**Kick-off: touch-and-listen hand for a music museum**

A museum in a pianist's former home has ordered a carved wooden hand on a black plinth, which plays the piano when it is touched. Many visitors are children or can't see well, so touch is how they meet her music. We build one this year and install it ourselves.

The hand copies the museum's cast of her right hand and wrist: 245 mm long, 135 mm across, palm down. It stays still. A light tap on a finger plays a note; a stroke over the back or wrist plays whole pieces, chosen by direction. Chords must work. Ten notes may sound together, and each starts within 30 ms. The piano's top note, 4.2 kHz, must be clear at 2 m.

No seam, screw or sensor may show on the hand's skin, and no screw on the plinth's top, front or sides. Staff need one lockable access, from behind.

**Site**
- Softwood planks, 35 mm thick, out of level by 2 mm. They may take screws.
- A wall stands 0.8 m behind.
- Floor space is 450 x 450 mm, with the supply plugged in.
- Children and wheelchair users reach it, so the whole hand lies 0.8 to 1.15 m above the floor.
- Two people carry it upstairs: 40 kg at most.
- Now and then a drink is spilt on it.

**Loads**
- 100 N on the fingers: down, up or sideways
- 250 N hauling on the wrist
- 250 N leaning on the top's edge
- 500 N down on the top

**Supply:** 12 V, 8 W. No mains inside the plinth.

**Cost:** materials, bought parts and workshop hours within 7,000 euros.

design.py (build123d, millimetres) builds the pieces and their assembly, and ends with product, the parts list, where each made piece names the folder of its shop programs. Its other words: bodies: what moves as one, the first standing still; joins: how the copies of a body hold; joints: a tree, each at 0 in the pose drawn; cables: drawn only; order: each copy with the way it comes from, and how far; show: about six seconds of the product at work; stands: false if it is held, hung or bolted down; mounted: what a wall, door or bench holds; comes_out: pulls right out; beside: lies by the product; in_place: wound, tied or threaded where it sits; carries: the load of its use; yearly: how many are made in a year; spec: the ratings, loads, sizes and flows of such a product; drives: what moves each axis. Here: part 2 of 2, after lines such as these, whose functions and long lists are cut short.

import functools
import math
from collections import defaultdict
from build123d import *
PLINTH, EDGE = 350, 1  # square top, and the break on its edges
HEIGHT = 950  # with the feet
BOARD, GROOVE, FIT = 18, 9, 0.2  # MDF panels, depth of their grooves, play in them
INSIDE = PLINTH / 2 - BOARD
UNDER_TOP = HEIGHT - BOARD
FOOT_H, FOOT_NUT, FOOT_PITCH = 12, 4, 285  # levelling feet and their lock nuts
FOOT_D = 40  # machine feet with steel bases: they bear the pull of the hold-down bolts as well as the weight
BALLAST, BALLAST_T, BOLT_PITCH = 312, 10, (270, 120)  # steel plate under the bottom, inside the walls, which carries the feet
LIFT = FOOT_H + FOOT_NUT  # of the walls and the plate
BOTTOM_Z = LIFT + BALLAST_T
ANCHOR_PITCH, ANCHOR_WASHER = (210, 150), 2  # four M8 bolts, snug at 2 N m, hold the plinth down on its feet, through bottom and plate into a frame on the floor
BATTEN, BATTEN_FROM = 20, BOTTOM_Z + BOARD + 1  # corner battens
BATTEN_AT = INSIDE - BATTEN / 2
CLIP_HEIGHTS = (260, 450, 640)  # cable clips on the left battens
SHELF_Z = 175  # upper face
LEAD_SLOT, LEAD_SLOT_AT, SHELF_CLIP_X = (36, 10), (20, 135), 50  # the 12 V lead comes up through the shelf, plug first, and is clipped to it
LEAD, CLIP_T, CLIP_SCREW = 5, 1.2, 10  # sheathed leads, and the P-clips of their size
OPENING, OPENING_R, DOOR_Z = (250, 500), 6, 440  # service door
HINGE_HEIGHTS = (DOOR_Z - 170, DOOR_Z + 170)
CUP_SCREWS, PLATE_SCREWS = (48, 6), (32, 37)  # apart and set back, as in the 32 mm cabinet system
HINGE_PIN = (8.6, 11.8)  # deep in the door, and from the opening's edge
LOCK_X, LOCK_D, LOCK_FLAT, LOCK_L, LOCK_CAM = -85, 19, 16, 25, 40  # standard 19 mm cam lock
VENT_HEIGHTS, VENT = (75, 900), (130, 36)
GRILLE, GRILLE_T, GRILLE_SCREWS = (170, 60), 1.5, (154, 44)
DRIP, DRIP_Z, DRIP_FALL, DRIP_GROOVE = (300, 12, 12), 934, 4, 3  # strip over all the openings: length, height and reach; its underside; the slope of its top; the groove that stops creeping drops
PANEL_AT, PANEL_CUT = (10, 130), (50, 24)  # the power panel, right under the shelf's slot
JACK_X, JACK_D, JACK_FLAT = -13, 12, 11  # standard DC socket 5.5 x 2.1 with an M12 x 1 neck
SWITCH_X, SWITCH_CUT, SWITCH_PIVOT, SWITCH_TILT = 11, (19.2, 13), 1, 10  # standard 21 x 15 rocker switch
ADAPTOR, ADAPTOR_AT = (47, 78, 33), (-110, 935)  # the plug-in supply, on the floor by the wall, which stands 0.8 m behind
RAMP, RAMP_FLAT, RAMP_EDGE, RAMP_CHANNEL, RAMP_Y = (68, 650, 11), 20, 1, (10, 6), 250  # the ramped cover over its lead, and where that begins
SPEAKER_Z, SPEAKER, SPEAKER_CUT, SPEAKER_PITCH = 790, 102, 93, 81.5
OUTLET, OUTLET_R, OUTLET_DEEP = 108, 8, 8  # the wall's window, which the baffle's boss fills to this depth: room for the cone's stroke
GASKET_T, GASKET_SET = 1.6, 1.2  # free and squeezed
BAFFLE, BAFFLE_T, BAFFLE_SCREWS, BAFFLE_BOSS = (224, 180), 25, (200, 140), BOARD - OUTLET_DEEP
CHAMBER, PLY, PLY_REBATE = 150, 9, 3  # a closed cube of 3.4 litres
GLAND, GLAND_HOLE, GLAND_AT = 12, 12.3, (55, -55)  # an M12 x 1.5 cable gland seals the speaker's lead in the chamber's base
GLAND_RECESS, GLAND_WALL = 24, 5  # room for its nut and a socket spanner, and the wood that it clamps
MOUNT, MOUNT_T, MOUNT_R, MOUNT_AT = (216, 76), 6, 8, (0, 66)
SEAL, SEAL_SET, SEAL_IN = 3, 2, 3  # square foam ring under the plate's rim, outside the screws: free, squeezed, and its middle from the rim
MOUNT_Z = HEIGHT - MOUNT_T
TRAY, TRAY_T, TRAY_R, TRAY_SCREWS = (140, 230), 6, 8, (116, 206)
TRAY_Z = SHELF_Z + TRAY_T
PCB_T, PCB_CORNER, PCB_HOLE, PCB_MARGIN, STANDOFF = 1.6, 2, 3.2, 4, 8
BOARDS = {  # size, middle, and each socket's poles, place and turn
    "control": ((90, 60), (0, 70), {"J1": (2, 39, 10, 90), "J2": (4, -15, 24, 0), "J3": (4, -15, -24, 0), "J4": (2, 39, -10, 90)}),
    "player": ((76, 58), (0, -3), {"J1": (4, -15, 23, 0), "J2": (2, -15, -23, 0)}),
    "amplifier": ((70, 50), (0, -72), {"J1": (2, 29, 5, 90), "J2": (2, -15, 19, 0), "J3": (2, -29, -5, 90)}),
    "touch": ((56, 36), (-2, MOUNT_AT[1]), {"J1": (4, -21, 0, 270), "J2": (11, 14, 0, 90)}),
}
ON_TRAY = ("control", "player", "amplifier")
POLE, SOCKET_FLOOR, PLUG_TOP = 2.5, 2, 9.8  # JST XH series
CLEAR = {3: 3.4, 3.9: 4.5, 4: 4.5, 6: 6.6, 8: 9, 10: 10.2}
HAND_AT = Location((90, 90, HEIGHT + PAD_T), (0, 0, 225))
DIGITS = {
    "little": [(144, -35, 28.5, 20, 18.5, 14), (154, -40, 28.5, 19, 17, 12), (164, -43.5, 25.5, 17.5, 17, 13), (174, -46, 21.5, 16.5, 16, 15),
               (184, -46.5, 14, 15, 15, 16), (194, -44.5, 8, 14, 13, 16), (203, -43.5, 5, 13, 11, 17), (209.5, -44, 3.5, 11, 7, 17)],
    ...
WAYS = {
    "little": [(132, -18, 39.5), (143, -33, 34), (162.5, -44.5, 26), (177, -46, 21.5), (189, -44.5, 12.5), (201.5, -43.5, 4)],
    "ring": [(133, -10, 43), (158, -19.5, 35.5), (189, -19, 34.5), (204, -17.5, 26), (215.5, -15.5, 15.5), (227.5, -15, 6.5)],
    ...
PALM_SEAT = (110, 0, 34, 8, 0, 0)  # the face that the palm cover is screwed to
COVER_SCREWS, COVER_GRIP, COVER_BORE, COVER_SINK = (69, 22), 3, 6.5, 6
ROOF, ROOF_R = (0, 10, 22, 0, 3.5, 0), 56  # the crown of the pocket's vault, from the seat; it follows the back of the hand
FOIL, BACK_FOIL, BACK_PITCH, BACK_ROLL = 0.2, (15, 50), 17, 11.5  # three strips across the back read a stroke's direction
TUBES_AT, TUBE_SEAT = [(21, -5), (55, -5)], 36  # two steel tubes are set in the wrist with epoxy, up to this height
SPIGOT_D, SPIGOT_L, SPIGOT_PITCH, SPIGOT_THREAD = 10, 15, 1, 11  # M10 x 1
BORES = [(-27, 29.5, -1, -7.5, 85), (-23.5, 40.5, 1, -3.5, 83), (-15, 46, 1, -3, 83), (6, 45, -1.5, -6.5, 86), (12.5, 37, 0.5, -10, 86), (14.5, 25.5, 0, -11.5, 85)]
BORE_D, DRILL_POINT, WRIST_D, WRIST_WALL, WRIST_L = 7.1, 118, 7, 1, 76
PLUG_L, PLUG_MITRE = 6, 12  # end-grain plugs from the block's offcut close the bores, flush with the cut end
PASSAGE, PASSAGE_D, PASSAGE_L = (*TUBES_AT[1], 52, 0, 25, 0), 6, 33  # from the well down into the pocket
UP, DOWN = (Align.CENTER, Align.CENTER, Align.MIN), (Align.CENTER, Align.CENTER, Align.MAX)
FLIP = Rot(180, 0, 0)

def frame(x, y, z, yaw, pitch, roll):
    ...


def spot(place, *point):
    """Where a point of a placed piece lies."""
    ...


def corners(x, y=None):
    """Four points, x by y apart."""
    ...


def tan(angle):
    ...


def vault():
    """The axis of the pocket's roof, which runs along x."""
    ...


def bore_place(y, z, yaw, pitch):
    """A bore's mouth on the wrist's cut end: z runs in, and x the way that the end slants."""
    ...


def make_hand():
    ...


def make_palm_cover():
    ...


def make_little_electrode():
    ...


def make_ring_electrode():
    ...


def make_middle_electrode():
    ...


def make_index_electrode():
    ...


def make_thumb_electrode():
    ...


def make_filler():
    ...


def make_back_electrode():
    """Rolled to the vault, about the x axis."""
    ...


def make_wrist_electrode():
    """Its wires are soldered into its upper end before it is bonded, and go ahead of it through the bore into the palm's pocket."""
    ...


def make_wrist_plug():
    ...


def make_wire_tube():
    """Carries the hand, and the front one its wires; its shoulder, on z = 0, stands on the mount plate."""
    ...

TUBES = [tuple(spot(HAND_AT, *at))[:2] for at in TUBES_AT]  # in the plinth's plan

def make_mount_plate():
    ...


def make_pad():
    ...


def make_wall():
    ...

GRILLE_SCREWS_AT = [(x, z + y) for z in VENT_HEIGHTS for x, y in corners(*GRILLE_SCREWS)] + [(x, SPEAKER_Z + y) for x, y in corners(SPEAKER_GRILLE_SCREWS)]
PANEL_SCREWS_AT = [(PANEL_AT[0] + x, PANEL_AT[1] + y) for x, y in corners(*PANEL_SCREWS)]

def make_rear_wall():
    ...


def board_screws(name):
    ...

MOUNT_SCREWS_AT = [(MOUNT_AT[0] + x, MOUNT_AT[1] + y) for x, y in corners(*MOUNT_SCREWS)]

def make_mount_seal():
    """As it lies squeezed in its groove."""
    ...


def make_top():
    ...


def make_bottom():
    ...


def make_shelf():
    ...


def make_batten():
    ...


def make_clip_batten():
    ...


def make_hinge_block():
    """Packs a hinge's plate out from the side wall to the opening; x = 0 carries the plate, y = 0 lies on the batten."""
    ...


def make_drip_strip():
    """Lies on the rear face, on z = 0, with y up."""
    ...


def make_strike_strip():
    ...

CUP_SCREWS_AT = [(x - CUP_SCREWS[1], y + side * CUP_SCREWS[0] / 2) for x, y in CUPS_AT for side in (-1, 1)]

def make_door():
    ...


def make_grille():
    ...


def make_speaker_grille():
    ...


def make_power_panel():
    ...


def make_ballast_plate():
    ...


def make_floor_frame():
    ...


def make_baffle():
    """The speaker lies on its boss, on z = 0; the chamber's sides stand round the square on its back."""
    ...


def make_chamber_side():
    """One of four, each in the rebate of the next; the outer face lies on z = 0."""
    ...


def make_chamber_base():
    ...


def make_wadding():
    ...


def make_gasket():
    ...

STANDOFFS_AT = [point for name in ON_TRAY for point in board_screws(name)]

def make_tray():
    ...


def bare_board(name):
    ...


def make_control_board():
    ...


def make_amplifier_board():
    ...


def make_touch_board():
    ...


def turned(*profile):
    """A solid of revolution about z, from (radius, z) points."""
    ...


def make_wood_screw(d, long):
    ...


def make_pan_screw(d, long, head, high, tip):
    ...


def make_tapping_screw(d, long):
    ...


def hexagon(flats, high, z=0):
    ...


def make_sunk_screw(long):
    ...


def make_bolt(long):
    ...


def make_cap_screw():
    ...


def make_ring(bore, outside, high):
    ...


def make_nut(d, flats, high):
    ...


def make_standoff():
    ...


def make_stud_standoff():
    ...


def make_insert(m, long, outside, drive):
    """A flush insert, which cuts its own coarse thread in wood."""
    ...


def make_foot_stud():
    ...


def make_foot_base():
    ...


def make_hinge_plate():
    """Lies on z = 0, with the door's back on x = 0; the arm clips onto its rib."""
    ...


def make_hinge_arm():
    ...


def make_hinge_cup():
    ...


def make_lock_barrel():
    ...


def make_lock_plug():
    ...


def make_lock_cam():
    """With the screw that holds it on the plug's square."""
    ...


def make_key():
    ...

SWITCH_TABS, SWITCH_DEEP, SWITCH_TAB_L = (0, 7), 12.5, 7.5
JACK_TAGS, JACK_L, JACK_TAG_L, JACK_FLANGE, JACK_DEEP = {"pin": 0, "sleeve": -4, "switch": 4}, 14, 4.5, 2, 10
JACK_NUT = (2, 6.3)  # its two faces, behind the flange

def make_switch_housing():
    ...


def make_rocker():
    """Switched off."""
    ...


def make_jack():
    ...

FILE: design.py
def make_jack_contacts():
    with BuildPart() as contacts:
        with Locations((0, 0, JACK_FLANGE - JACK_DEEP)):
            Cylinder(1, JACK_DEEP - 1, align=UP)
        fillet(contacts.edges().group_by(Axis.Z)[-1], 0.6)
        with Locations(*[(0, y, -JACK_L) for y in JACK_TAGS.values()]):
            Box(2.2, 0.4, JACK_TAG_L, align=DOWN)
    return contacts.part


def make_jack_nut():
    with BuildPart() as nut:
        with BuildSketch(Plane.XY.offset(-JACK_NUT[0])):
            RegularPolygon(7, 6, major_radius=False, rotation=30)
            Circle(JACK_D / 2 + 0.02, mode=Mode.SUBTRACT)
        extrude(amount=JACK_NUT[0] - JACK_NUT[1])
    return nut.part


def make_dc_plug():
    with BuildPart() as plug:
        Cylinder(5, 22, align=UP)
        fillet(plug.edges().filter_by(GeomType.CIRCLE), 0.8)
    return plug.part


def make_dc_barrel():
    with BuildPart() as barrel:
        Cylinder(2.75, 9.5, align=DOWN)
        Hole(1.99 / 2)  # the sprung contact, which grips the pin
    return barrel.part


def make_adaptor():
    """The face that meets the wall socket lies on z = 0; the lead leaves at -y."""
    wide, long, deep = ADAPTOR
    with BuildPart() as case:
        Box(wide, long, deep, align=UP)
        fillet(case.edges().filter_by(Axis.Z), 6)
        fillet(case.faces().sort_by(Axis.Z)[-1].edges(), 3)
        with BuildSketch():
            Polygon((17.6, 0), (12.6, 6.8), (-12.6, 6.8), (-17.6, 0), (-12.6, -6.8), (12.6, -6.8), align=None)
        extrude(amount=-17)
        with Locations((0, 0, -17)), GridLocations(18.6, 0, 2, 1):  # the pins' sleeves
            Cylinder(1.9, 10, align=DOWN)
        with Locations(Location((0, -long / 2, deep / 2), (90, 0, 0))):
            Cone(3.8, 2.8, 10, align=UP)
    return case.part


def make_adaptor_pins():
    with BuildPart() as pins:
        with Locations((0, 0, -27)), GridLocations(18.6, 0, 2, 1):
            Cylinder(2, 9, align=DOWN)
        fillet(pins.edges().group_by(Axis.Z)[0], 1.4)
    return pins.part


def make_lead_cover():
    """Lies on the floor, along y, with the lead in its channel."""
    wide, long, high = RAMP
    with BuildPart() as cover:
        with BuildSketch(Plane.XZ):
            Polygon((-wide / 2, 0), (wide / 2, 0), (wide / 2, RAMP_EDGE), (RAMP_FLAT / 2, high), (-RAMP_FLAT / 2, high), (-wide / 2, RAMP_EDGE), align=None)
            Rectangle(RAMP_CHANNEL[0], 2 * RAMP_CHANNEL[1], mode=Mode.SUBTRACT)
        extrude(amount=long / 2, both=True)
    return cover.part


def make_player():
    """The module's board with its processor, converter and memory card."""
    with BuildPart() as player:
        add(bare_board("player"))
        with Locations((0, 0, PCB_T)):
            for x, y, size in ((-4, 0, (10, 10, 1.4)), (-20, -8, (6.5, 4.5, 1.1)), (8, 12, (5, 3.2, 1)), (28, 0, (15, 14, 1.9)), (36, 0, (8, 11, 1.4))):
                with Locations((x, y)):
                    Box(*size, align=UP)
            with Locations((-28, 8), (-20, 8)):
                Cylinder(3.15, 5.5, align=UP)
    return player.part


def make_socket(poles):
    long = (poles - 1) * POLE
    with BuildPart() as socket:
        Box(long + 4.9, 5.75, 7, align=UP)
        with Locations((0, 0, SOCKET_FLOOR)):
            Box(long + 3.3, 4.2, 7, align=UP, mode=Mode.SUBTRACT)
            with Locations((0, 2.5)), GridLocations(long, 0, 2, 1):  # keyways
                Box(1.2, 1, 7, align=UP, mode=Mode.SUBTRACT)
            with GridLocations(POLE, 0, poles, 1):
                Box(0.64, 0.64, 4.5, align=UP)
    return socket.part


def make_lead_plug(poles):
    long = (poles - 1) * POLE
    with BuildPart() as plug:
        with Locations((0, 0, SOCKET_FLOOR)):
            Box(long + 3.3, 4.2, PLUG_TOP - SOCKET_FLOOR, align=UP)
            with Locations((0, 2.4)), GridLocations(long, 0, 2, 1):  # keys
                Box(1, 0.8, 6, align=UP)
            with GridLocations(POLE, 0, poles, 1):
                Box(0.6, 0.6, 5, align=UP, mode=Mode.SUBTRACT)  # contacts, which grip the pins
        with Locations((0, 0, PLUG_TOP)):
            Box(long + 4.8, 4.2, 1, align=DOWN)
    return plug.part


BASKET, MAGNET, MAGNET_T, POLE_PLATE = 21, 60, 10, 3
SPEAKER_TAGS = [(side * 3, -MAGNET / 2 - 8, -BASKET - 1.25) for side in (-1, 1)]


def make_speaker_frame():
    rim, floor = SPEAKER_CUT / 2 - 1.5, MAGNET / 2 + 3
    with BuildPart() as basket:
        add(turned((0, -BASKET), (floor, -BASKET), (rim + 0.9, 0), (rim + 0.9, 0.8), (rim, 0.8), (floor - 0.9, 0.8 - BASKET), (0, 0.8 - BASKET)))
        with Locations((0, 0, -10)), PolarLocations((rim + floor) / 2, 4):
            Box(12, 39, 10.5, mode=Mode.SUBTRACT)
        with BuildSketch():
            Circle(SPEAKER / 2)
            with Locations(*corners(SPEAKER_PITCH)):
                Circle(4.5)
            make_hull()
            Circle(rim, mode=Mode.SUBTRACT)
            with Locations(*corners(SPEAKER_PITCH)):
                Circle(CLEAR[3.9] / 2, mode=Mode.SUBTRACT)
        extrude(amount=0.8)
        with Locations((0, 0, -BASKET), (0, 0, -BASKET - POLE_PLATE - MAGNET_T)):
            Cylinder(MAGNET / 2 - 1, POLE_PLATE, align=DOWN)
        with Locations((0, 0, -BASKET)):
            Cylinder(14, MAGNET_T + 2 * POLE_PLATE, align=DOWN)
    return basket.part


def make_speaker_magnet():
    with BuildPart() as magnet:
        with Locations((0, 0, -BASKET - POLE_PLATE)):
            Cylinder(MAGNET / 2, MAGNET_T, align=DOWN)
            Hole(16)
        chamfer(magnet.edges().filter_by(GeomType.CIRCLE), 0.5)
    return magnet.part


def make_speaker_cone():
    rim, neck, low, roll = SPEAKER_CUT / 2 - 2, 14.6, 2.5 - BASKET, 8
    with BuildPart() as cone:
        with BuildSketch(Plane.XZ):
            with BuildLine():
                for z in (0.8, 1.2):  # edge, roll, cone and dust cap
                    Line((SPEAKER / 2 - 0.5, z), (rim, z))
                    ThreePointArc((rim, z), (rim - roll / 2, z + 2.8), (rim - roll, z))
                    Line((rim - roll, z), (neck, low + z))
                    ThreePointArc((neck, low + z), (neck / 2, low + z + 3.8), (0, low + z + 5))
                Line((SPEAKER / 2 - 0.5, 0.8), (SPEAKER / 2 - 0.5, 1.2))
                Line((0, low + 5.8), (0, low + 6.2))
            make_face()
        revolve(axis=Axis.Z)
    return cone.part


def make_speaker_tags():
    with BuildPart() as tags:
        with Locations((0, 0.9 - MAGNET / 2, -BASKET)):
            Box(10, 2.8, 1, align=(Align.CENTER, Align.MAX, Align.MAX))
        with Locations(*SPEAKER_TAGS):
            Box(2.4, 8.9, 0.5, align=(Align.CENTER, Align.MIN, Align.CENTER))
    return tags.part


def make_gland():
    with BuildPart() as gland:
        add(turned((0, -8), (GLAND / 2, -8), (GLAND / 2, 5.5), (8.4, 5.5), (8.4, 16), (8, 17), (6, 22), (0, 22)))
        add(hexagon(15, 3.5))
        Hole(3.25)
    return gland.part


def make_clip(d):
    """A P-clip: the lead runs along y above x = 0."""
    with BuildPart() as clip:
        with BuildSketch(Plane.XZ):
            Rectangle(CLIP_SCREW + 5, 2 * CLIP_T, align=Align.MIN)
            with Locations((0, d / 2 + CLIP_T)):
                Circle(d / 2 + CLIP_T)
                Circle(d / 2, mode=Mode.SUBTRACT)
        extrude(amount=5, both=True)
        fillet(clip.edges().filter_by(Axis.Z).group_by(Axis.X)[-1], 4)
        with Locations((CLIP_SCREW, 0)):
            Hole(2.2)
    return clip.part


# Where things lie

def seat(origin, x, z):
    return Plane(origin, x_dir=x, z_dir=z).location


def on_rear(x, z, out=0):
    """On the rear face, looking out of it."""
    return seat((x, PLINTH / 2 + out, z), (-1, 0, 0), (0, 1, 0))


def hanging(x, y, z):
    return Pos(x, y, z) * FLIP


REAR = Location((0, PLINTH / 2, 0), (90, 0, 0))
DOOR_PLACE = REAR * Pos(0, DOOR_Z)
HINGES = [seat((OPENING[0] / 2, INSIDE, z), (0, -1, 0), (-1, 0, 0)) for z in HINGE_HEIGHTS]
LOCK, PANEL_PLACE = on_rear(LOCK_X, DOOR_Z), on_rear(*PANEL_AT)
JACK, SWITCH = (PANEL_PLACE * Pos(x, 0, GRILLE_T) for x in (JACK_X, SWITCH_X))
DC_PLUG = JACK * Pos(0, 0, JACK_FLANGE)
UNLOCKED = LOCK * Rot(Z=90)
BAFFLE_PLACE = on_rear(0, SPEAKER_Z, -OUTLET_DEEP)
SPEAKER_PLACE, CHAMBER_PLACE = BAFFLE_PLACE * Pos(0, 0, GASKET_SET), BAFFLE_PLACE * Pos(0, 0, -BAFFLE_T - CHAMBER)
PALM_PLACE = HAND_AT * frame(*PALM_SEAT)
BACK_PLACES = [PALM_PLACE * vault() * Pos(k * BACK_PITCH) * Rot(X=BACK_ROLL - math.degrees(BACK_FOIL[1] / ROOF_R) / 2) for k in (-1, 0, 1)]
BORE_PLACES = [HAND_AT * bore_place(*mouth) for *mouth, _ in BORES]
GLAND_PLACE = CHAMBER_PLACE * hanging(*GLAND_AT, -PLY)
SHELF_CLIP = Location((SHELF_CLIP_X, LEAD_SLOT_AT[1], SHELF_Z), (0, 0, 90))
ADAPTOR_PLACE = seat((*ADAPTOR_AT, ADAPTOR[0] / 2), (0, 0, 1), (0, -1, 0))
BOARD_PLACE = {name: Pos(*BOARDS[name][1], TRAY_Z + STANDOFF) for name in ON_TRAY} | {"touch": hanging(*BOARDS["touch"][1], MOUNT_Z - STANDOFF)}
SOCKETS = {(name, ref): (poles, BOARD_PLACE[name] * Location((x, y, PCB_T), (0, 0, turn))) for name in BOARDS for ref, (poles, x, y, turn) in BOARDS[name][2].items()}
POLES = sorted({poles for poles, _ in SOCKETS.values()})
CLIPS = {side: [seat((CLIP_SCREW - BATTEN_AT, side * (INSIDE - BATTEN), z), (-1, 0, 0), (0, -side, 0)) for z in CLIP_HEIGHTS] for side in (-1, 1)}


def sockets(poles):
    return [place for count, place in SOCKETS.values() if count == poles]


# Leads

def lead(d, colour, way, sheath=0):
    """A wire through the corners of its way, bent at four diameters (its sheath's, if it has one) or as widely as there is room."""
    way, through = [Vector(point) for point in way], []
    runs = [b - a for a, b in zip(way, way[1:])]
    through.append((way[0], runs[0]))
    for corner, come, go in zip(way[1:], runs, runs[1:]):
        bend = min(max(4 * (sheath or d) * tan(come.get_angle(go) / 2), d), 0.48 * come.length, 0.48 * go.length)
        through += [(corner - come.normalized() * bend, come), (corner + go.normalized() * bend, go)]
    through.append((way[-1], runs[-1]))
    return {"d": d, "finish": f"{colour} plastic", "through": [["plinth", [round(v, 2) for v in at], [round(v, 3) for v in run.normalized()]] for at, run in through]}


def loom(d, colours, starts, way, ends, sheath=0):
    """Wires that leave their own terminals, run side by side along the way, and part again."""
    way, spread, side, rings = [Vector(point) for point in way], 0.55 * d / math.sin(math.pi / len(colours)), Vector(1, 2, 3), []
    for k, point in enumerate(way):
        ahead = sum(((b - a).normalized() for a, b in zip(way[max(k - 1, 0):], way[max(k, 1):k + 2])), Vector()).normalized()
        side = (side - ahead * side.dot(ahead)).normalized()
        rings.append([point + side.rotate(Axis((0, 0, 0), ahead), 360 * n / len(colours)) * spread for n in range(len(colours))])
    cores = [lead(d, colour, [*start, *(ring[n] for ring in rings), *end[::-1]], sheath) for n, (colour, start, end) in enumerate(zip(colours, starts, ends))]
    first, last = (end + (inner - end).normalized() * 3 * sheath for end, inner in (way[:2], way[:-3:-1]))
    return cores + ([lead(sheath, "grey", [first, *way[1:-1], last])] if sheath else [])


def tails(board, ref, out=14):
    """Where each wire leaves its plug, from pole 1 on."""
    poles, place = SOCKETS[board, ref]
    return [[spot(place, (k - (poles - 1) / 2) * POLE, 0, PLUG_TOP + rise) for rise in (0, out)] for k in range(poles)]


def link(d, colours, start, end):
    """Short wires that arch from one plug to another."""
    return [lead(d, colour, a + b[::-1]) for colour, a, b in zip(colours, start, end)]


def electrode_wires():
    """From each electrode down the front tube to the touch board, in the order of the colour code. Every solder joint lies open to the pocket."""
    d, colours = 0.8, ("black", "brown", "red", "orange", "yellow", "green", "blue", "violet", "grey", "white", "pink")
    under, passage, ends = ROOF_R - FOIL - d / 2, HAND_AT * frame(*PASSAGE), tails("touch", "J2", 18)
    rods = [[spot(HAND_AT, *(Vector(a) + (Vector(a) - b).normalized() * run)) for run in (0, 8)] for a, b, *_ in WAYS.values()]
    strips = [[spot(place * Rot(X=turn), x, 0, z) for turn, x, z in ((30, 5, under), (30, 0, under), (33, -2, under - 9))] for place in BACK_PLACES]
    tubes = [[spot(place, 0, 0, PLUG_L + WRIST_L + run) + Vector(0, 0, -drop) for run, drop in ((0, WRIST_D / 2 - WRIST_WALL - d / 2), (12, 3))] for place in BORE_PLACES]
    wired, linked = [tubes[k] for k in (1, 3, 5)], [tubes[k] for k in (0, 2, 4)]  # the little finger's flank, the crown and the thumb's flank
    low = MOUNT_Z - 42
    way = [spot(passage, PASSAGE_L + 2, 0, 0), spot(passage, 0, 0, 0), (*TUBES[1], low), (TUBES[1][0] - 20, MOUNT_AT[1], low)]
    return [*loom(d, colours, rods + strips + wired, way, ends), *link(d, colours[-3:], wired, linked)]


def power_wires():
    """From the socket's pin through the switch, and from its sleeve, to the control board."""
    pin, sleeve = ([spot(JACK, 0, JACK_TAGS[tag], -JACK_L - JACK_TAG_L - run) for run in (0, 10)] for tag in ("pin", "sleeve"))
    switched, common = ([spot(SWITCH, x, 0, -SWITCH_DEEP - SWITCH_TAB_L - run) for run in (0, 10)] for x in SWITCH_TABS[::-1])
    x, y, level = PANEL_AT[0], LEAD_SLOT_AT[1], SHELF_Z + CLIP_T + LEAD / 2
    way = [(x, y - 20, PANEL_AT[1] - 10), (x, y - 70, PANEL_AT[1] - 45), (x, y, PANEL_AT[1] - 60), (x, y, level), (SHELF_CLIP_X + 45, y, level), (SHELF_CLIP_X + 35, y - 50, level + 40)]  # with slack to draw the panel out
    drop, low = spot(DC_PLUG, 0, 0, 54), 2.5  # down close behind the plug, and on under the cover
    cord = [spot(DC_PLUG, 0, 0, 22), drop, (drop.X, drop.Y, low), (drop.X, ADAPTOR_AT[1] - ADAPTOR[2] / 2, low),
            *(spot(ADAPTOR_PLACE, 0, -ADAPTOR[1] / 2 - run, ADAPTOR[2] / 2) for run in (35, 10))]
    return [lead(3.6, "black", cord), *link(1.7, ["red"], [pin], [common]), *loom(1.7, ("red", "black"), [switched, sleeve], way, tails("control", "J1"), LEAD)]


def down_batten(side):
    """The way through the clips of one batten, from above the first to below the last."""
    x, y, _ = spot(CLIPS[side][0], 0, 0, LEAD / 2 + CLIP_T)
    return [(x, y, CLIP_HEIGHTS[-1] + 28), (x, y, CLIP_HEIGHTS[0] - 40)]


def cables():
    tags = [[spot(SPEAKER_PLACE, x, y, z - run) for run in (0, 14)] for x, y, z in SPEAKER_TAGS]
    speaker_way = [spot(GLAND_PLACE, 0, 0, -100), spot(GLAND_PLACE, 0, 0, 55), (*down_batten(-1)[0][:2], GLAND_PLACE.position.Z), down_batten(-1)[1], (-60, -120, TRAY_Z + 40)]
    # The touch board's lead passes over the speaker's chamber and hangs in a loop: it is plugged in and out with the hand lifted, above the top
    over, low, high = UNDER_TOP - 40, CLIP_HEIGHTS[-1] - 40, CLIP_HEIGHTS[-1] + 70
    touch_way = [(-42, MOUNT_AT[1], over), (-108, MOUNT_AT[1], over), (-108, MOUNT_AT[1], low), (-140, 20, low), (-140, 20, high),
                 (*down_batten(1)[0][:2], high), down_batten(1)[1], (-45, 115, TRAY_Z + 42)]
    return [
        *electrode_wires(), *power_wires(),
        *loom(1.3, ("red", "black", "white", "yellow"), tails("touch", "J1"), touch_way, tails("control", "J2"), LEAD),
        *loom(1.7, ("red", "black"), tags, speaker_way, tails("amplifier", "J3"), LEAD),
        *link(1.3, ("red", "black", "white", "yellow"), tails("control", "J3"), tails("player", "J1")),
        *link(1.3, ("white", "black"), tails("player", "J2"), tails("amplifier", "J2")),
        *loom(1.7, ("red", "black"), tails("control", "J4"), [(53, 35, TRAY_Z + 36), (53, -45, TRAY_Z + 36)], tails("amplifier", "J1")),
    ]


if __name__ == "__main__":
    wall, batten, clip_batten, hinge_block, grille, side = make_wall(), make_batten(), make_clip_batten(), make_hinge_block(), make_grille(), make_chamber_side()
    back_electrode, wrist_electrode, wrist_plug, tube = make_back_electrode(), make_wrist_electrode(), make_wrist_plug(), make_wire_tube()
    cover_screw, plate_screw, baffle_screw = make_wood_screw(3, 12), make_wood_screw(3.5, 20), make_wood_screw(4, 25)
    grille_screw, cup_screw, pan_screw = make_tapping_screw(2.9, 13), make_tapping_screw(3.5, 13), make_tapping_screw(3.9, 16)
    board_screw, standoff_screw = make_pan_screw(3, 5, 5.6, 2.4, 0.35), make_sunk_screw(10)
    bolt, washer, tube_washer, tube_nut = make_bolt(25), make_ring(8.4, 16, 1.6), make_ring(10.5, 20, 2), make_nut(SPIGOT_D, 16, 5)
    mount_screw, mount_washer, wave_washer = make_cap_screw(), make_ring(6.4, 18, 1.6), make_ring(6.4, 12, 0.5)
    insert, foot_stud, foot_base, foot_nut = make_insert(8, 15, 14, 5), make_foot_stud(), make_foot_base(), make_nut(8, 13, FOOT_NUT)
    anchor_bolt, anchor_washer = make_bolt(45), make_ring(8.4, 24, ANCHOR_WASHER)
    standoff, stud_standoff, clip = make_standoff(), make_stud_standoff(), make_clip(LEAD)
    hinge_plate, hinge_arm, hinge_cup = make_hinge_plate(), make_hinge_arm(), make_hinge_cup()
    socket, lead_plug = ({poles: make(poles) for poles in POLES} for make in (make_socket, make_lead_plug))
    assembly = Compound(children=[
        HAND_AT * make_hand(),  # Hand-1
        PALM_PLACE * make_palm_cover(),  # Palm cover-1
        *[PALM_PLACE * hanging(u, v, -COVER_GRIP) * cover_screw for u, v in corners(*COVER_SCREWS)],  # Cover screw
        HAND_AT * Pos(WAYS["little"][0]) * make_little_electrode(),  # Little electrode-1
        HAND_AT * Pos(WAYS["ring"][0]) * make_ring_electrode(),  # Ring electrode-1
        HAND_AT * Pos(WAYS["middle"][0]) * make_middle_electrode(),  # Middle electrode-1
        HAND_AT * Pos(WAYS["index"][0]) * make_index_electrode(),  # Index electrode-1
        HAND_AT * Pos(WAYS["thumb"][0]) * make_thumb_electrode(),  # Thumb electrode-1
        HAND_AT * make_filler(),  # Groove filler-1
        *[place * back_electrode for place in BACK_PLACES],  # Back electrode
        *[place * Pos(0, 0, PLUG_L) * wrist_electrode for place in BORE_PLACES],  # Wrist electrode
        *[place * wrist_plug for place in BORE_PLACES],  # Wrist plug
        *[Pos(x, y, HEIGHT) * tube for x, y in TUBES],  # Wire tube
        *[hanging(x, y, MOUNT_Z) * tube_washer for x, y in TUBES],  # Tube washer
        *[hanging(x, y, MOUNT_Z - 2) * tube_nut for x, y in TUBES],  # Tube nut
        Pos(*MOUNT_AT, MOUNT_Z) * make_mount_plate(),  # Mount plate-1
        *[hanging(x, y, UNDER_TOP) * mount_washer for x, y in MOUNT_SCREWS_AT],  # Mount washer
        *[hanging(x, y, UNDER_TOP - 1.6) * wave_washer for x, y in MOUNT_SCREWS_AT],  # Wave washer
        *[hanging(x, y, UNDER_TOP - 2.1) * mount_screw for x, y in MOUNT_SCREWS_AT],  # Mount screw
        Pos(*MOUNT_AT, MOUNT_Z - SEAL_SET) * make_mount_seal(),  # Mount seal-1
        Pos(0, 0, HEIGHT) * make_pad(),  # Pad-1
        hanging(0, 0, HEIGHT) * make_top(),  # Top-1
        *[Rot(Z=turn) * REAR * wall for turn in (90, 180, 270)],  # Wall
        REAR * make_rear_wall(),  # Rear wall-1
        Pos(0, 0, BOTTOM_Z) * make_bottom(),  # Bottom-1
        Pos(0, 0, SHELF_Z - BOARD) * make_shelf(),  # Shelf-1
        *[Pos(BATTEN_AT, way * BATTEN_AT, BATTEN_FROM) * batten for way in (-1, 1)],  # Batten
        *[Location((-BATTEN_AT, way * BATTEN_AT, BATTEN_FROM), (0, 0, 90 + 90 * way)) * clip_batten for way in (-1, 1)],  # Clip batten
        *[Pos(OPENING[0] / 2, INSIDE - BATTEN, z) * hinge_block for z in HINGE_HEIGHTS],  # Hinge block
        Pos(BATTEN - INSIDE, INSIDE, DOOR_Z) * make_strike_strip(),  # Strike strip-1
        on_rear(0, DRIP_Z) * make_drip_strip(),  # Drip strip-1
        Pos(0, 0, LIFT) * make_ballast_plate(),  # Ballast plate-1
        *[hanging(x, y, LIFT) * washer for x, y in corners(*BOLT_PITCH)],  # Ballast washer
        *[hanging(x, y, LIFT - 1.6) * bolt for x, y in corners(*BOLT_PITCH)],  # Ballast bolt
        *[hanging(x, y, BOTTOM_Z) * insert for x, y in corners(*BOLT_PITCH)],  # Ballast insert
        Pos(0, 0, 0) * make_floor_frame(),  # Floor frame-1
        *[Pos(x, y, BOTTOM_Z + BOARD) * anchor_washer for x, y in corners(*ANCHOR_PITCH)],  # Hold-down washer
        *[Pos(x, y, BOTTOM_Z + BOARD + ANCHOR_WASHER) * anchor_bolt for x, y in corners(*ANCHOR_PITCH)],  # Hold-down bolt
        *[Pos(x, y, FOOT_H) * foot_stud for x, y in corners(FOOT_PITCH)],  # Foot stud
        *[Pos(x, y, FOOT_H) * foot_base for x, y in corners(FOOT_PITCH)],  # Foot
        *[Pos(x, y, FOOT_H) * foot_nut for x, y in corners(FOOT_PITCH)],  # Foot nut
        *[on_rear(0, z) * grille for z in VENT_HEIGHTS],  # Vent grille
        on_rear(0, SPEAKER_Z) * make_speaker_grille(),  # Speaker grille-1
        *[on_rear(x, z, GRILLE_T) * grille_screw for x, z in GRILLE_SCREWS_AT],  # Grille screw
        PANEL_PLACE * make_power_panel(),  # Power panel-1
        *[on_rear(x, z, GRILLE_T) * grille_screw for x, z in PANEL_SCREWS_AT],  # Panel screw
        SWITCH * make_switch_housing(),  # Power switch-1
        SWITCH * make_rocker(),  # Power rocker-1
        JACK * make_jack(),  # DC socket-1
        JACK * make_jack_contacts(),  # DC socket contacts-1
        JACK * Pos(0, 0, JACK_NUT[0] - GRILLE_T) * make_jack_nut(),  # DC socket nut-1
        DC_PLUG * make_dc_plug(),  # DC plug-1
        DC_PLUG * make_dc_barrel(),  # DC plug barrel-1
        ADAPTOR_PLACE * make_adaptor(),  # Adaptor-1
        ADAPTOR_PLACE * make_adaptor_pins(),  # Adaptor pins-1
        Pos(JACK.position.X, RAMP_Y + RAMP[1] / 2, 0) * make_lead_cover(),  # Lead cover-1
        DOOR_PLACE * make_door(),  # Door-1
        *[place * hinge_cup for place in HINGES],  # Hinge cup
        *[place * hinge_arm for place in HINGES],  # Hinge arm
        *[place * hinge_plate for place in HINGES],  # Hinge plate
        *[DOOR_PLACE * Pos(x, y, BOARD + 1.2) * cup_screw for x, y in CUP_SCREWS_AT],  # Cup screw
        *[place * Pos(PLATE_SCREWS[1], way * PLATE_SCREWS[0] / 2, 5) * plate_screw for place in HINGES for way in (-1, 1)],  # Plate screw
        LOCK * make_lock_barrel(),  # Lock barrel-1
        UNLOCKED * make_lock_plug(),  # Lock plug-1
        UNLOCKED * make_lock_cam(),  # Lock cam-1
        LOCK * hanging(0, 0, -BOARD) * make_nut(LOCK_D, 22, 3),  # Lock nut-1
        UNLOCKED * make_key(),  # Key-1
        BAFFLE_PLACE * make_baffle(),  # Baffle-1
        *[CHAMBER_PLACE * Location((0, 0, -PLY_REBATE), (0, 0, turn)) * Location((0, CHAMBER / 2 + PLY, 0), (90, 0, 0)) * side for turn in (0, 90, 180, 270)],  # Chamber side
        CHAMBER_PLACE * Pos(0, 0, -PLY) * make_chamber_base(),  # Chamber base-1
        GLAND_PLACE * make_gland(),  # Cable gland-1
        GLAND_PLACE * hanging(0, 0, -GLAND_WALL) * make_nut(GLAND, 15, 2.8),  # Gland nut-1
        CHAMBER_PLACE * make_wadding(),  # Wadding-1
        BAFFLE_PLACE * make_gasket(),  # Speaker gasket-1
        SPEAKER_PLACE * make_speaker_frame(),  # Speaker frame-1
        SPEAKER_PLACE * make_speaker_magnet(),  # Speaker magnet-1
        SPEAKER_PLACE * make_speaker_cone(),  # Speaker cone-1
        SPEAKER_PLACE * make_speaker_tags(),  # Speaker terminals-1
        *[SPEAKER_PLACE * Pos(x, y, 0.8) * pan_screw for x, y in corners(SPEAKER_PITCH)],  # Speaker screw
        *[BAFFLE_PLACE * hanging(x, y, PLY_REBATE - BAFFLE_T) * baffle_screw for x, y in corners(*BAFFLE_SCREWS)],  # Baffle screw
        BOARD_PLACE["touch"] * make_touch_board(),  # Touch board-1
        *[hanging(x, y, MOUNT_Z) * stud_standoff for x, y in board_screws("touch")],  # Touch standoff
        *[hanging(x, y, MOUNT_Z - STANDOFF - PCB_T) * board_screw for x, y in board_screws("touch")],  # Touch board screw
        Pos(0, 0, SHELF_Z) * make_tray(),  # Tray-1
        *[Pos(x, y, TRAY_Z) * pan_screw for x, y in corners(*TRAY_SCREWS)],  # Tray screw
        *[hanging(x, y, SHELF_Z) * standoff_screw for x, y in STANDOFFS_AT],  # Standoff screw
        *[Pos(x, y, TRAY_Z) * standoff for x, y in STANDOFFS_AT],  # Standoff
        *[Pos(x, y, TRAY_Z + STANDOFF + PCB_T) * board_screw for x, y in STANDOFFS_AT],  # Board screw
        BOARD_PLACE["control"] * make_control_board(),  # Control board-1
        BOARD_PLACE["player"] * make_player(),  # Sample player-1
        BOARD_PLACE["amplifier"] * make_amplifier_board(),  # Amplifier board-1
        *[place * socket[2] for place in sockets(2)],  # Socket 2-pole
        *[place * socket[4] for place in sockets(4)],  # Socket 4-pole
        *[place * socket[11] for place in sockets(11)],  # Socket 11-pole
        *[place * lead_plug[2] for place in sockets(2)],  # Plug 2-pole
        *[place * lead_plug[4] for place in sockets(4)],  # Plug 4-pole
        *[place * lead_plug[11] for place in sockets(11)],  # Plug 11-pole
        *[place * clip for place in (*CLIPS[-1], *CLIPS[1], SHELF_CLIP)],  # Cable clip
        *[place * Pos(CLIP_SCREW, 0, 2 * CLIP_T) * pan_screw for place in (*CLIPS[-1], *CLIPS[1], SHELF_CLIP)],  # Clip screw
    ])


def copies(piece, *numbers):
    """Names of a piece's copies: the first so many, or those from one number to another."""
    return [f"{piece}-{n}" for n in range(numbers[0] if numbers[1:] else 1, numbers[-1] + 1)]


def made(folder, material, finish):
    return {"folder": folder, "material": material, "finish": finish}


def unit(name, material, finish, grams, **more):
    return {"bought": name, "material": material, "finish": finish, "grams": grams, **more}


def thread(male, d, pitch, z0, z1, at=(0, 0)):
    return {"male": male, "d": d, "pitch": pitch, "from": [*at, z0], "to": [*at, z1]}


def put(names, way=None, travel=60):
    return {"put": [names] if isinstance(names, str) else names, **({"from": list(way), "travel": travel} if way else {})}


def out_of(place, way=-1):
    """The direction against a place's z axis, or along it if way is 1."""
    return [round(v, 4) for v in spot(place, 0, 0, way) - place.position]


def through_door(names, *moves):
    """Brought in at the open door, and then to its place."""
    return {"put": [names] if isinstance(names, str) else names, "path": [*map(list, moves), [0, PLINTH + 50, 0]]}


def socket_copy(kind, board, ref):
    poles = SOCKETS[board, ref][0]
    return f"{kind} {poles}-pole-{[key for key in SOCKETS if SOCKETS[key][0] == poles].index((board, ref)) + 1}"


def board_group(board, name):
    """A board with its sockets soldered in."""
    return {"group": board, "steps": [put(name), put([socket_copy("Socket", board, ref) for ref in BOARDS[board][2]], out_of(BOARD_PLACE[board], 1), 20)]}


BLACK, WOOD, PLYWOOD = "#0e0f12 paint", "#f3ebdd maple", "plywood"
LOUDSPEAKER, CAM_LOCK = "full-range loudspeaker 102 x 102 x 37, 4 ohm, 15 W", "cam lock 19 x 25, quarter turn, with screwed-on cam 40 and key"
CUP_HINGE, LEVELLER = "clip-on concealed cup hinge 35 mm with mounting plate, inset, 95 deg", f"machine levelling foot, fixed steel base M8 x 25, base {FOOT_D}, 500 kg"
ROCKER_SWITCH, DC_SOCKET = "rectangular rocker switch 21 x 15, cut-out 19.2 x 13, 1-pole, 6 A", "DC barrel socket, panel 5.5 x 2.1, M12, 24 V 1 A"
POWER = "certified class II plug-top adaptor, 12 V 1.5 A 18 W, with a lead of 1.5 m and a DC plug 5.5 x 2.1"
BOARD_NAMES = {"control": "Control board-1", "player": "Sample player-1", "amplifier": "Amplifier board-1", "touch": "Touch board-1"}
RODS = [f"{name.title()} electrode-1" for name in WAYS]
FOILS, WRIST_TUBES, WRIST_PLUGS = copies("Back electrode", 3), copies("Wrist electrode", len(BORES)), copies("Wrist plug", len(BORES))
ABOVE, BELOW, LEFT, RIGHT, FRONT, BEHIND = (0, 0, 1), (0, 0, -1), (-1, 0, 0), (1, 0, 0), (0, -1, 0), (0, 1, 0)
LIFTED, LOWERED = (0, 0, 150), (0, 0, -340)

WALLS = LEFT_WALL, FRONT_WALL, RIGHT_WALL, REAR_WALL = [*copies("Wall", 3), "Rear wall-1"]

product = {
    "name": "Clara's Hand",
    "yearly": 1,
    "pieces": {
        "Hand": made("hand", "maple", WOOD),
        "Palm cover": made("palm_cover", "maple", WOOD),
        **{f"{name.title()} electrode": made(f"{name}_electrode", "copper", "copper") for name in WAYS},
        "Back electrode": made("back_electrode", "copper", "copper"),
        "Wrist electrode": made("wrist_electrode", "copper", "copper"),
        "Wrist plug": made("wrist_plug", "maple", WOOD),
        "Groove filler": unit("two-part epoxy resin, filled with maple flour", "epoxy resin", WOOD, 34),
        "Wire tube": made("wire_tube", "free-cutting steel 11SMnPb30", "blackened steel") | {"threads": [thread(True, SPIGOT_D, SPIGOT_PITCH, -SPIGOT_L, SPIGOT_THREAD - SPIGOT_L)]},
        "Mount plate": made("mount_plate", "mild steel S235", "zinc steel"),
        "Mount seal": made("mount_seal", "foam", "black foam"),
        "Pad": made("pad", "foam", "#333335 foam"),
        "Top": made("top", "MDF", BLACK),
        "Wall": made("wall", "MDF", BLACK),
        "Rear wall": made("rear_wall", "MDF", BLACK),
        "Door": made("door", "MDF", BLACK),
        "Bottom": made("bottom", "MDF", "MDF"),
        "Shelf": made("shelf", "MDF", "MDF"),
        "Batten": made("batten", "pine", "pine"),
        "Clip batten": made("clip_batten", "pine", "pine"),
        "Hinge block": made("hinge_block", "beech", "beech"),
        "Strike strip": made("strike_strip", "beech", "beech"),
        "Drip strip": made("drip_strip", "beech", BLACK),
        "Ballast plate": made("ballast_plate", "mild steel S235", BLACK),
        "Floor frame": made("floor_frame", "mild steel S235", "zinc steel"),
        "Vent grille": made("vent_grille", "aluminium 5052-H32", "aluminium"),
        "Speaker grille": made("speaker_grille", "aluminium 5052-H32", "aluminium"),
        "Power panel": made("power_panel", "aluminium 5052-H32", "aluminium"),
        "Baffle": made("baffle", "plywood", PLYWOOD),
        "Chamber side": made("chamber_side", "plywood", PLYWOOD),
        "Chamber base": made("chamber_base", "plywood", PLYWOOD),
        "Wadding": made("wadding", "foam", "white foam"),
        "Speaker gasket": made("speaker_gasket", "foam", "black foam"),
        "Tray": made("tray", "plywood", PLYWOOD),
        "Touch board": made("touch_board", "FR4", "green plastic"),
        "Control board": made("control_board", "FR4", "green plastic"),
        "Amplifier board": made("amplifier_board", "FR4", "green plastic"),
        "Sample player": unit("polyphonic sample player module 5 V 0.5 W, 14 voices, serial control, with microSD card", "FR4", "red plastic", 20),
        "Speaker frame": unit(LOUDSPEAKER, "zinc steel", "zinc steel", 167),
        "Speaker magnet": unit(LOUDSPEAKER, "hard ferrite", "black ferrite", 99),
        "Speaker cone": unit(LOUDSPEAKER, "paper", "black paper", 5.2, flexible=True),
        "Speaker terminals": unit(LOUDSPEAKER, "tinned brass on fibre board", "tin", 0.52),
        "Power switch": unit(ROCKER_SWITCH, "pa66", "black plastic", 2.8),
        "Power rocker": unit(ROCKER_SWITCH, "pa66", "black plastic", 0.9),
        "DC socket": unit(DC_SOCKET, "pa6, glass-filled", "black plastic", 2, threads=[thread(True, JACK_D, 1, 0, -JACK_L)]),
        "DC socket contacts": unit(DC_SOCKET, "brass, nickel-plated", "nickel", 0.4),
        "DC socket nut": unit(DC_SOCKET, "brass, nickel-plated", "nickel", 2.1, threads=[thread(False, JACK_D, 1, -JACK_NUT[0], -JACK_NUT[1])]),
        "Adaptor": unit(POWER, "black plastic", "black plastic", 85),
        "Adaptor pins": unit(POWER, "brass, nickel plated", "nickel", 2.3),
        "Lead cover": unit("ramped floor cable cover, soft PVC, 68 x 11, channel 10 x 6, cut to 650 long", "pvc", "black pvc", 380),
        "DC plug": unit(POWER, "copper wire, pvc", "black pvc", 18),
        "DC plug barrel": unit(POWER, "brass, nickel plated", "nickel", 1.2),
        **{f"Socket {n}-pole": unit(f"JST XH board socket B{n}B-XH-A, 3 A", "pa6", "white plastic", 0.1 * n) for n in POLES},
        **{f"Plug {n}-pole": unit(f"JST XH plug housing XHP-{n} with crimp contacts, 3 A", "pa6", "white plastic", 0.1 * n) for n in POLES},
        "Cable clip": unit(f"nylon P-clip {LEAD} mm, 10 wide, M4, black", "pa6", "black plastic", 0.6, flexible=True),
        "Hinge plate": unit(CUP_HINGE, "mild steel", "nickel-plated steel", 20),
        "Hinge arm": unit(CUP_HINGE, "mild steel", "nickel-plated steel", 28),
        "Hinge cup": unit(CUP_HINGE, "mild steel", "nickel-plated steel", 19),
        "Lock barrel": unit(CAM_LOCK, "zinc die-cast", "chrome", 24.8, threads=[thread(True, LOCK_D, 1, 0, -LOCK_L)]),
        "Lock plug": unit(CAM_LOCK, "zinc die-cast", "chrome", 19),
        "Lock cam": unit(CAM_LOCK, "zinc steel", "zinc steel", 12),
        "Lock nut": unit(CAM_LOCK, "zinc steel", "zinc steel", 3.2, threads=[thread(False, LOCK_D, 1, 0, 3)]),
        "Key": unit(CAM_LOCK, "brass, nickel-plated", "nickel", 7),
        "Foot stud": unit(LEVELLER, "zinc steel", "zinc steel", 11.5, threads=[thread(True, 8, 1.25, 0, 25)]),
        "Foot": unit(LEVELLER, "zinc steel", "zinc steel", 47),
        "Ballast insert": unit("screw-in insert for wood M8 x 15, outside 14", "zinc steel", "zinc steel", 7, threads=[thread(False, 8, 1.25, -15, -5), thread(True, 14, -3.5, 0, -15)]),
        "Hold-down washer": unit("large or penny washer ISO7093 M8, 24 x 2, zinc steel", "mild steel", "zinc steel", 6.2),
        "Gland nut": unit("hex lock nut M12x1.5, 15 across flats, 2.8 high", "brass", "nickel", 2.3, threads=[thread(False, GLAND, 1.5, 0, 2.8)]),
        "Standoff": unit("hexagon standoff M3 x 8, female-female, 5.5 across flats, brass", "brass", "brass", 1.4, threads=[thread(False, 3, 0.5, 0, STANDOFF)]),
        "Touch standoff": unit("male-female hexagon standoff M3 x 8 + 6, 5.5 across flats, brass", "brass", "brass", 1.8, threads=[thread(True, 3, 0.5, 0, -6), thread(False, 3, 0.5, STANDOFF, STANDOFF - 6)]),
        "Mount washer": unit("large or penny washer ISO7093 M6, 18 x 1.6, zinc steel", "mild steel", "zinc steel", 2.8),
        **{piece: {"bought": size} for piece, size in {
            "Cover screw": "WOOD 3x12", "Plate screw": "WOOD 3.5x20", "Baffle screw": "WOOD 4x25",
            "Grille screw": "TAPPING 2.9x13", "Panel screw": "TAPPING 2.9x13", "Cup screw": "TAPPING 3.5x13",
            "Speaker screw": "TAPPING 3.9x16", "Tray screw": "TAPPING 3.9x16", "Clip screw": "TAPPING 3.9x16",
            "Board screw": "ISO7045 M3x5", "Touch board screw": "ISO7045 M3x5", "Standoff screw": "ISO10642 M3x10", "Cable gland": "GLAND M12",
            "Ballast bolt": "ISO4017 M8x25", "Hold-down bolt": "ISO4017 M8x45", "Ballast washer": "ISO7089 M8", "Foot nut": "ISO4035 M8",
            "Mount screw": "ISO4762 M6x20", "Wave washer": "DIN137 M6", "Tube washer": "ISO7089 M10", "Tube nut": "ISO4035 M10x1"}.items()},
    },
    "bodies": {
        "plinth": [],
        "door": ["Door-1", *copies("Hinge cup", 2), *copies("Cup screw", 4), "Lock barrel-1", "Lock nut-1"],
        "lock": ["Lock plug-1", "Lock cam-1"],
        "key": ["Key-1"],
        "rocker": ["Power rocker-1"],
    },
    "joins": [
        *[[piece, "Hand-1", "glue"] for piece in ("Groove filler-1", *FOILS, *WRIST_TUBES, *WRIST_PLUGS, *copies("Wire tube", 2))],
        *[[rod, "Groove filler-1", "glue"] for rod in RODS],
        *[[wall, other, "glue"] for k, wall in enumerate(WALLS) for other in (WALLS[k - 1], "Top-1", "Bottom-1", "Shelf-1")],
        *[[batten, wall, "glue"] for batten, walls in (("Batten-1", (FRONT_WALL, RIGHT_WALL)), ("Batten-2", (RIGHT_WALL, REAR_WALL)),
                                                       ("Clip batten-1", (LEFT_WALL, FRONT_WALL)), ("Clip batten-2", (LEFT_WALL, REAR_WALL))) for wall in (*walls, "Top-1")],
        *[[block, other, "glue"] for block in copies("Hinge block", 2) for other in (RIGHT_WALL, "Batten-2")],
        ["Strike strip-1", REAR_WALL, "glue"],
        ["Drip strip-1", REAR_WALL, "glue"],
        ["Pad-1", "Top-1", "glue"],  # double-sided tape under its border
        ["Mount seal-1", "Top-1", "glue"],  # self-adhesive, so that it stays in its groove when the plate lifts out
        *[[f"Chamber side-{n + 1}", other, "glue"] for n in range(4) for other in (f"Chamber side-{(n + 1) % 4 + 1}", "Baffle-1", "Chamber base-1")],
        ["Wadding-1", "Chamber base-1", "glue"],
        *[[socket_copy("Socket", *key), BOARD_NAMES[key[0]], "solder"] for key in SOCKETS],
        ["Power switch-1", "Power panel-1", "snap"],
        *[[socket_copy("Plug", *key), socket_copy("Socket", *key), "press"] for key in SOCKETS],
        ["DC plug barrel-1", "DC socket contacts-1", "press"],
    ],
    "joints": [
        {"name": "switch", "type": "hinge", "on": "plinth", "moves": "rocker", "at": spot(SWITCH, 0, 0, SWITCH_PIVOT), "axis": ABOVE, "range": [0, 2 * SWITCH_TILT]},
        {"name": "door", "type": "hinge", "on": "plinth", "moves": "door", "at": spot(HINGES[0], -HINGE_PIN[0], 0, HINGE_PIN[1]), "axis": BELOW, "range": [0, 95]},
        {"name": "lock", "type": "hinge", "on": "door", "moves": "lock", "at": LOCK.position, "axis": FRONT, "range": [0, 90]},
        {"name": "key", "type": "slide", "on": "lock", "moves": "key", "at": LOCK.position, "axis": BEHIND, "range": [0, 20], "comes_out": True},
    ],
    "drives": [],  # wrist and digits are rigid: the work's answer to a touch is sound
    # Supply: no mains enters the plinth. A plug-in supply feeds the DC socket; the capacitor across its barrier gives the sensing its reference to earth.
    #   12 V, 1.5 A  socket -> rocker switch -> control board J1 -> its fuse (1 A) -> J4 -> amplifier board J1 (0.6 A at most)
    #   5 V, 1 A    converter on the control board -> its processor, and by J3, with the serial line, the sample player (0.1 A)
    #   3.3 V, 0.8 A  regulator on the control board -> J2, with the I2C lines -> touch board J1 (1 mA)
    # Sensors: five digit and three back electrodes and three pairs in the wrist, a wire each, to touch board J2, inputs 0 to 10. Sound: player J2 -> amplifier J2, amplifier J3 -> speaker.
    # There is no motor and no stop button. The processor's program and the piano recordings are not part of this design.
    "cables": cables(),
    # Every glue face is bare wood: the carcass is filled, sanded and sprayed once its top is on, and the hand sanded and oiled once its grooves are filled
    # Every electrode gets its wires on the bench, before it is bonded: no copper is soldered once it lies in epoxy
    "order": [
        {"group": "bottom", "steps": [put("Bottom-1"), put(copies("Ballast insert", 4), BELOW)]},
        put("@bottom"),
        {"group": "left side", "steps": [put(LEFT_WALL), put(copies("Clip batten", 2), RIGHT)]},
        put("@left side", LEFT),
        put("Shelf-1", RIGHT, PLINTH),
        {"group": "right side", "steps": [put(RIGHT_WALL), put(copies("Batten", 2), LEFT), put(copies("Hinge block", 2), LEFT)]},
        put("@right side", RIGHT),
        put(FRONT_WALL, FRONT),
        {"group": "rear side", "steps": [put(REAR_WALL), put("Strike strip-1", FRONT), put("Drip strip-1", BEHIND)]},
        put("@rear side", BEHIND),
        put("Top-1", ABOVE),
        *[{"group": f"foot {n}", "steps": [put([f"Foot stud-{n}", f"Foot-{n}"]), put(f"Foot nut-{n}", ABOVE)]} for n in range(1, 5)],
        {"group": "base", "steps": [put("Ballast plate-1"), *[put(f"@foot {n}", BELOW) for n in range(1, 5)]]},
        put("@base", BELOW), put(copies("Ballast washer", 4), BELOW), put(copies("Ballast bolt", 4), BELOW),
        put([*copies("Vent grille", 2), "Speaker grille-1"], BEHIND), put(copies("Grille screw", len(GRILLE_SCREWS_AT)), BEHIND),
        {"group": "panel", "steps": [put("Power panel-1"), put(["Power switch-1", "Power rocker-1"], BEHIND), put(["DC socket-1", "DC socket contacts-1"], BEHIND), put("DC socket nut-1", FRONT)]},
        put("@panel", BEHIND), put(copies("Panel screw", 4), BEHIND),
        {"group": "speaker", "steps": [
            put("Chamber base-1"), put("Cable gland-1", FRONT), put("Gland nut-1", BEHIND), put("Wadding-1", BEHIND), *[put(name, BEHIND, 200) for name in copies("Chamber side", 4)], put("Baffle-1", BEHIND), put("Speaker gasket-1", BEHIND),
            put([f"Speaker {part}-1" for part in ("frame", "magnet", "cone", "terminals")], BEHIND), put(copies("Speaker screw", 4), BEHIND)]},
        through_door("@speaker", (0, -30, 0), LOWERED), through_door(copies("Baffle screw", 4), (0, -40, 0), LOWERED),
        board_group("touch", "Touch board-1"),
        # The hand is wired to its board and tested on the bench, and goes in and comes out as one unit
        {"group": "hand", "steps": [
            put("Hand-1"), *[put(piece, BELOW) for piece in (*FOILS, *RODS)], {"put": ["Groove filler-1"], "in_place": "poured"},
            *[put(piece, out_of(place), 100) for place, *pair in zip(BORE_PLACES, WRIST_TUBES, WRIST_PLUGS) for piece in pair],
            put(copies("Wire tube", 2), BELOW), put("Palm cover-1", BELOW), put(copies("Cover screw", 4), BELOW),
            put("Pad-1", BELOW), put("Mount plate-1", BELOW), put(copies("Tube washer", 2), BELOW), put(copies("Tube nut", 2), BELOW),
            put(copies("Touch standoff", 4), BELOW), put("@touch", BELOW), put(copies("Touch board screw", 4), BELOW),
            put([socket_copy("Plug", "touch", ref) for ref in BOARDS["touch"][2]], BELOW)]},
        put("Mount seal-1", ABOVE), put("@hand", ABOVE, 80),
        *[through_door(copies(piece, 4), LOWERED) for piece in ("Mount washer", "Wave washer", "Mount screw")],
        *[board_group(board, BOARD_NAMES[board]) for board in ON_TRAY],
        {"group": "tray", "steps": [
            put("Tray-1"), put(copies("Standoff", 12), ABOVE), put(copies("Standoff screw", 12), BELOW),
            *[put(f"@{board}", ABOVE) for board in ON_TRAY], put(copies("Board screw", 12), ABOVE)]},
        through_door("@tray", LIFTED), through_door(copies("Tray screw", 4), LIFTED), through_door("Cable clip-7", LIFTED), through_door("Clip screw-7", LIFTED),
        *[through_door([socket_copy("Plug", board, ref) for ref in BOARDS[board][2]], LIFTED) for board in ON_TRAY],
        *[through_door(copies(piece, first, first + 2), (0, way, 0), (60, 0, 0)) for first, way in ((1, 40), (4, -40)) for piece in ("Cable clip", "Clip screw")],
        # In the gallery the frame is screwed to the floor, and the plinth is slid over it, levelled and bolted down
        put("Floor frame-1", BEHIND, PLINTH), *[through_door(copies(piece, 4), (0, 0, 350)) for piece in ("Hold-down washer", "Hold-down bolt")],
        through_door(copies("Hinge plate", 2), (-90, 0, 0)), through_door(copies("Plate screw", 4), (-90, 0, 0)),
        {"group": "door", "steps": [put("Door-1"), put(copies("Hinge cup", 2) + copies("Hinge arm", 2), FRONT), put(copies("Cup screw", 4), FRONT),
                                    put(["Lock barrel-1", "Lock plug-1"], BEHIND), put("Lock nut-1", FRONT), put("Lock cam-1", FRONT)]},
        put("@door", BEHIND, 100), put("Key-1", BEHIND),
        put(["DC plug-1", "DC plug barrel-1"], BEHIND), put(["Adaptor-1", "Adaptor pins-1"], BEHIND), put("Lead cover-1", ABOVE),
    ],
    "show": [{"move": {"switch": 2 * SWITCH_TILT}, "seconds": 0.5}, {"light": True, "seconds": 1.5}, {"move": {"door": 95}, "seconds": 1.5}, {"move": {"door": 0}, "seconds": 1.5},
             {"move": {"lock": 90}, "seconds": 1}],
    "stands": False, "mounted": [*copies("Foot", 4), "Floor frame-1"],  # the floor bears the feet, and holds the frame
    "beside": ["Adaptor-1", "Adaptor pins-1", "Lead cover-1"],  # on the floor: the supply at the end of its lead, and the cover taped down over that
    "carries": [{"on": ["Hand-1"], "newtons": 100}, {"on": ["Top-1"], "newtons": 500}],
    "spec": {"volts": 12, "watts": 8, "grams": 30000,
             "loads": [*[{"on": "Hand-1", "newtons": 100, "way": out_of(HAND_AT * turn), "at": spot(HAND_AT, *DIGITS["middle"][3][:3])} for turn in (Rot(X=90), FLIP)],  # a knock from the side, and a lift
                       {"on": "Hand-1", "newtons": 250, "way": FRONT, "at": spot(HAND_AT, *TUBES_AT[1], TUBE_SEAT)},  # a haul on the wrist
                       {"on": "Top-1", "newtons": 250, "way": BEHIND, "at": (0, -PLINTH / 2, HEIGHT)}]},  # a lean against the top's edge
}
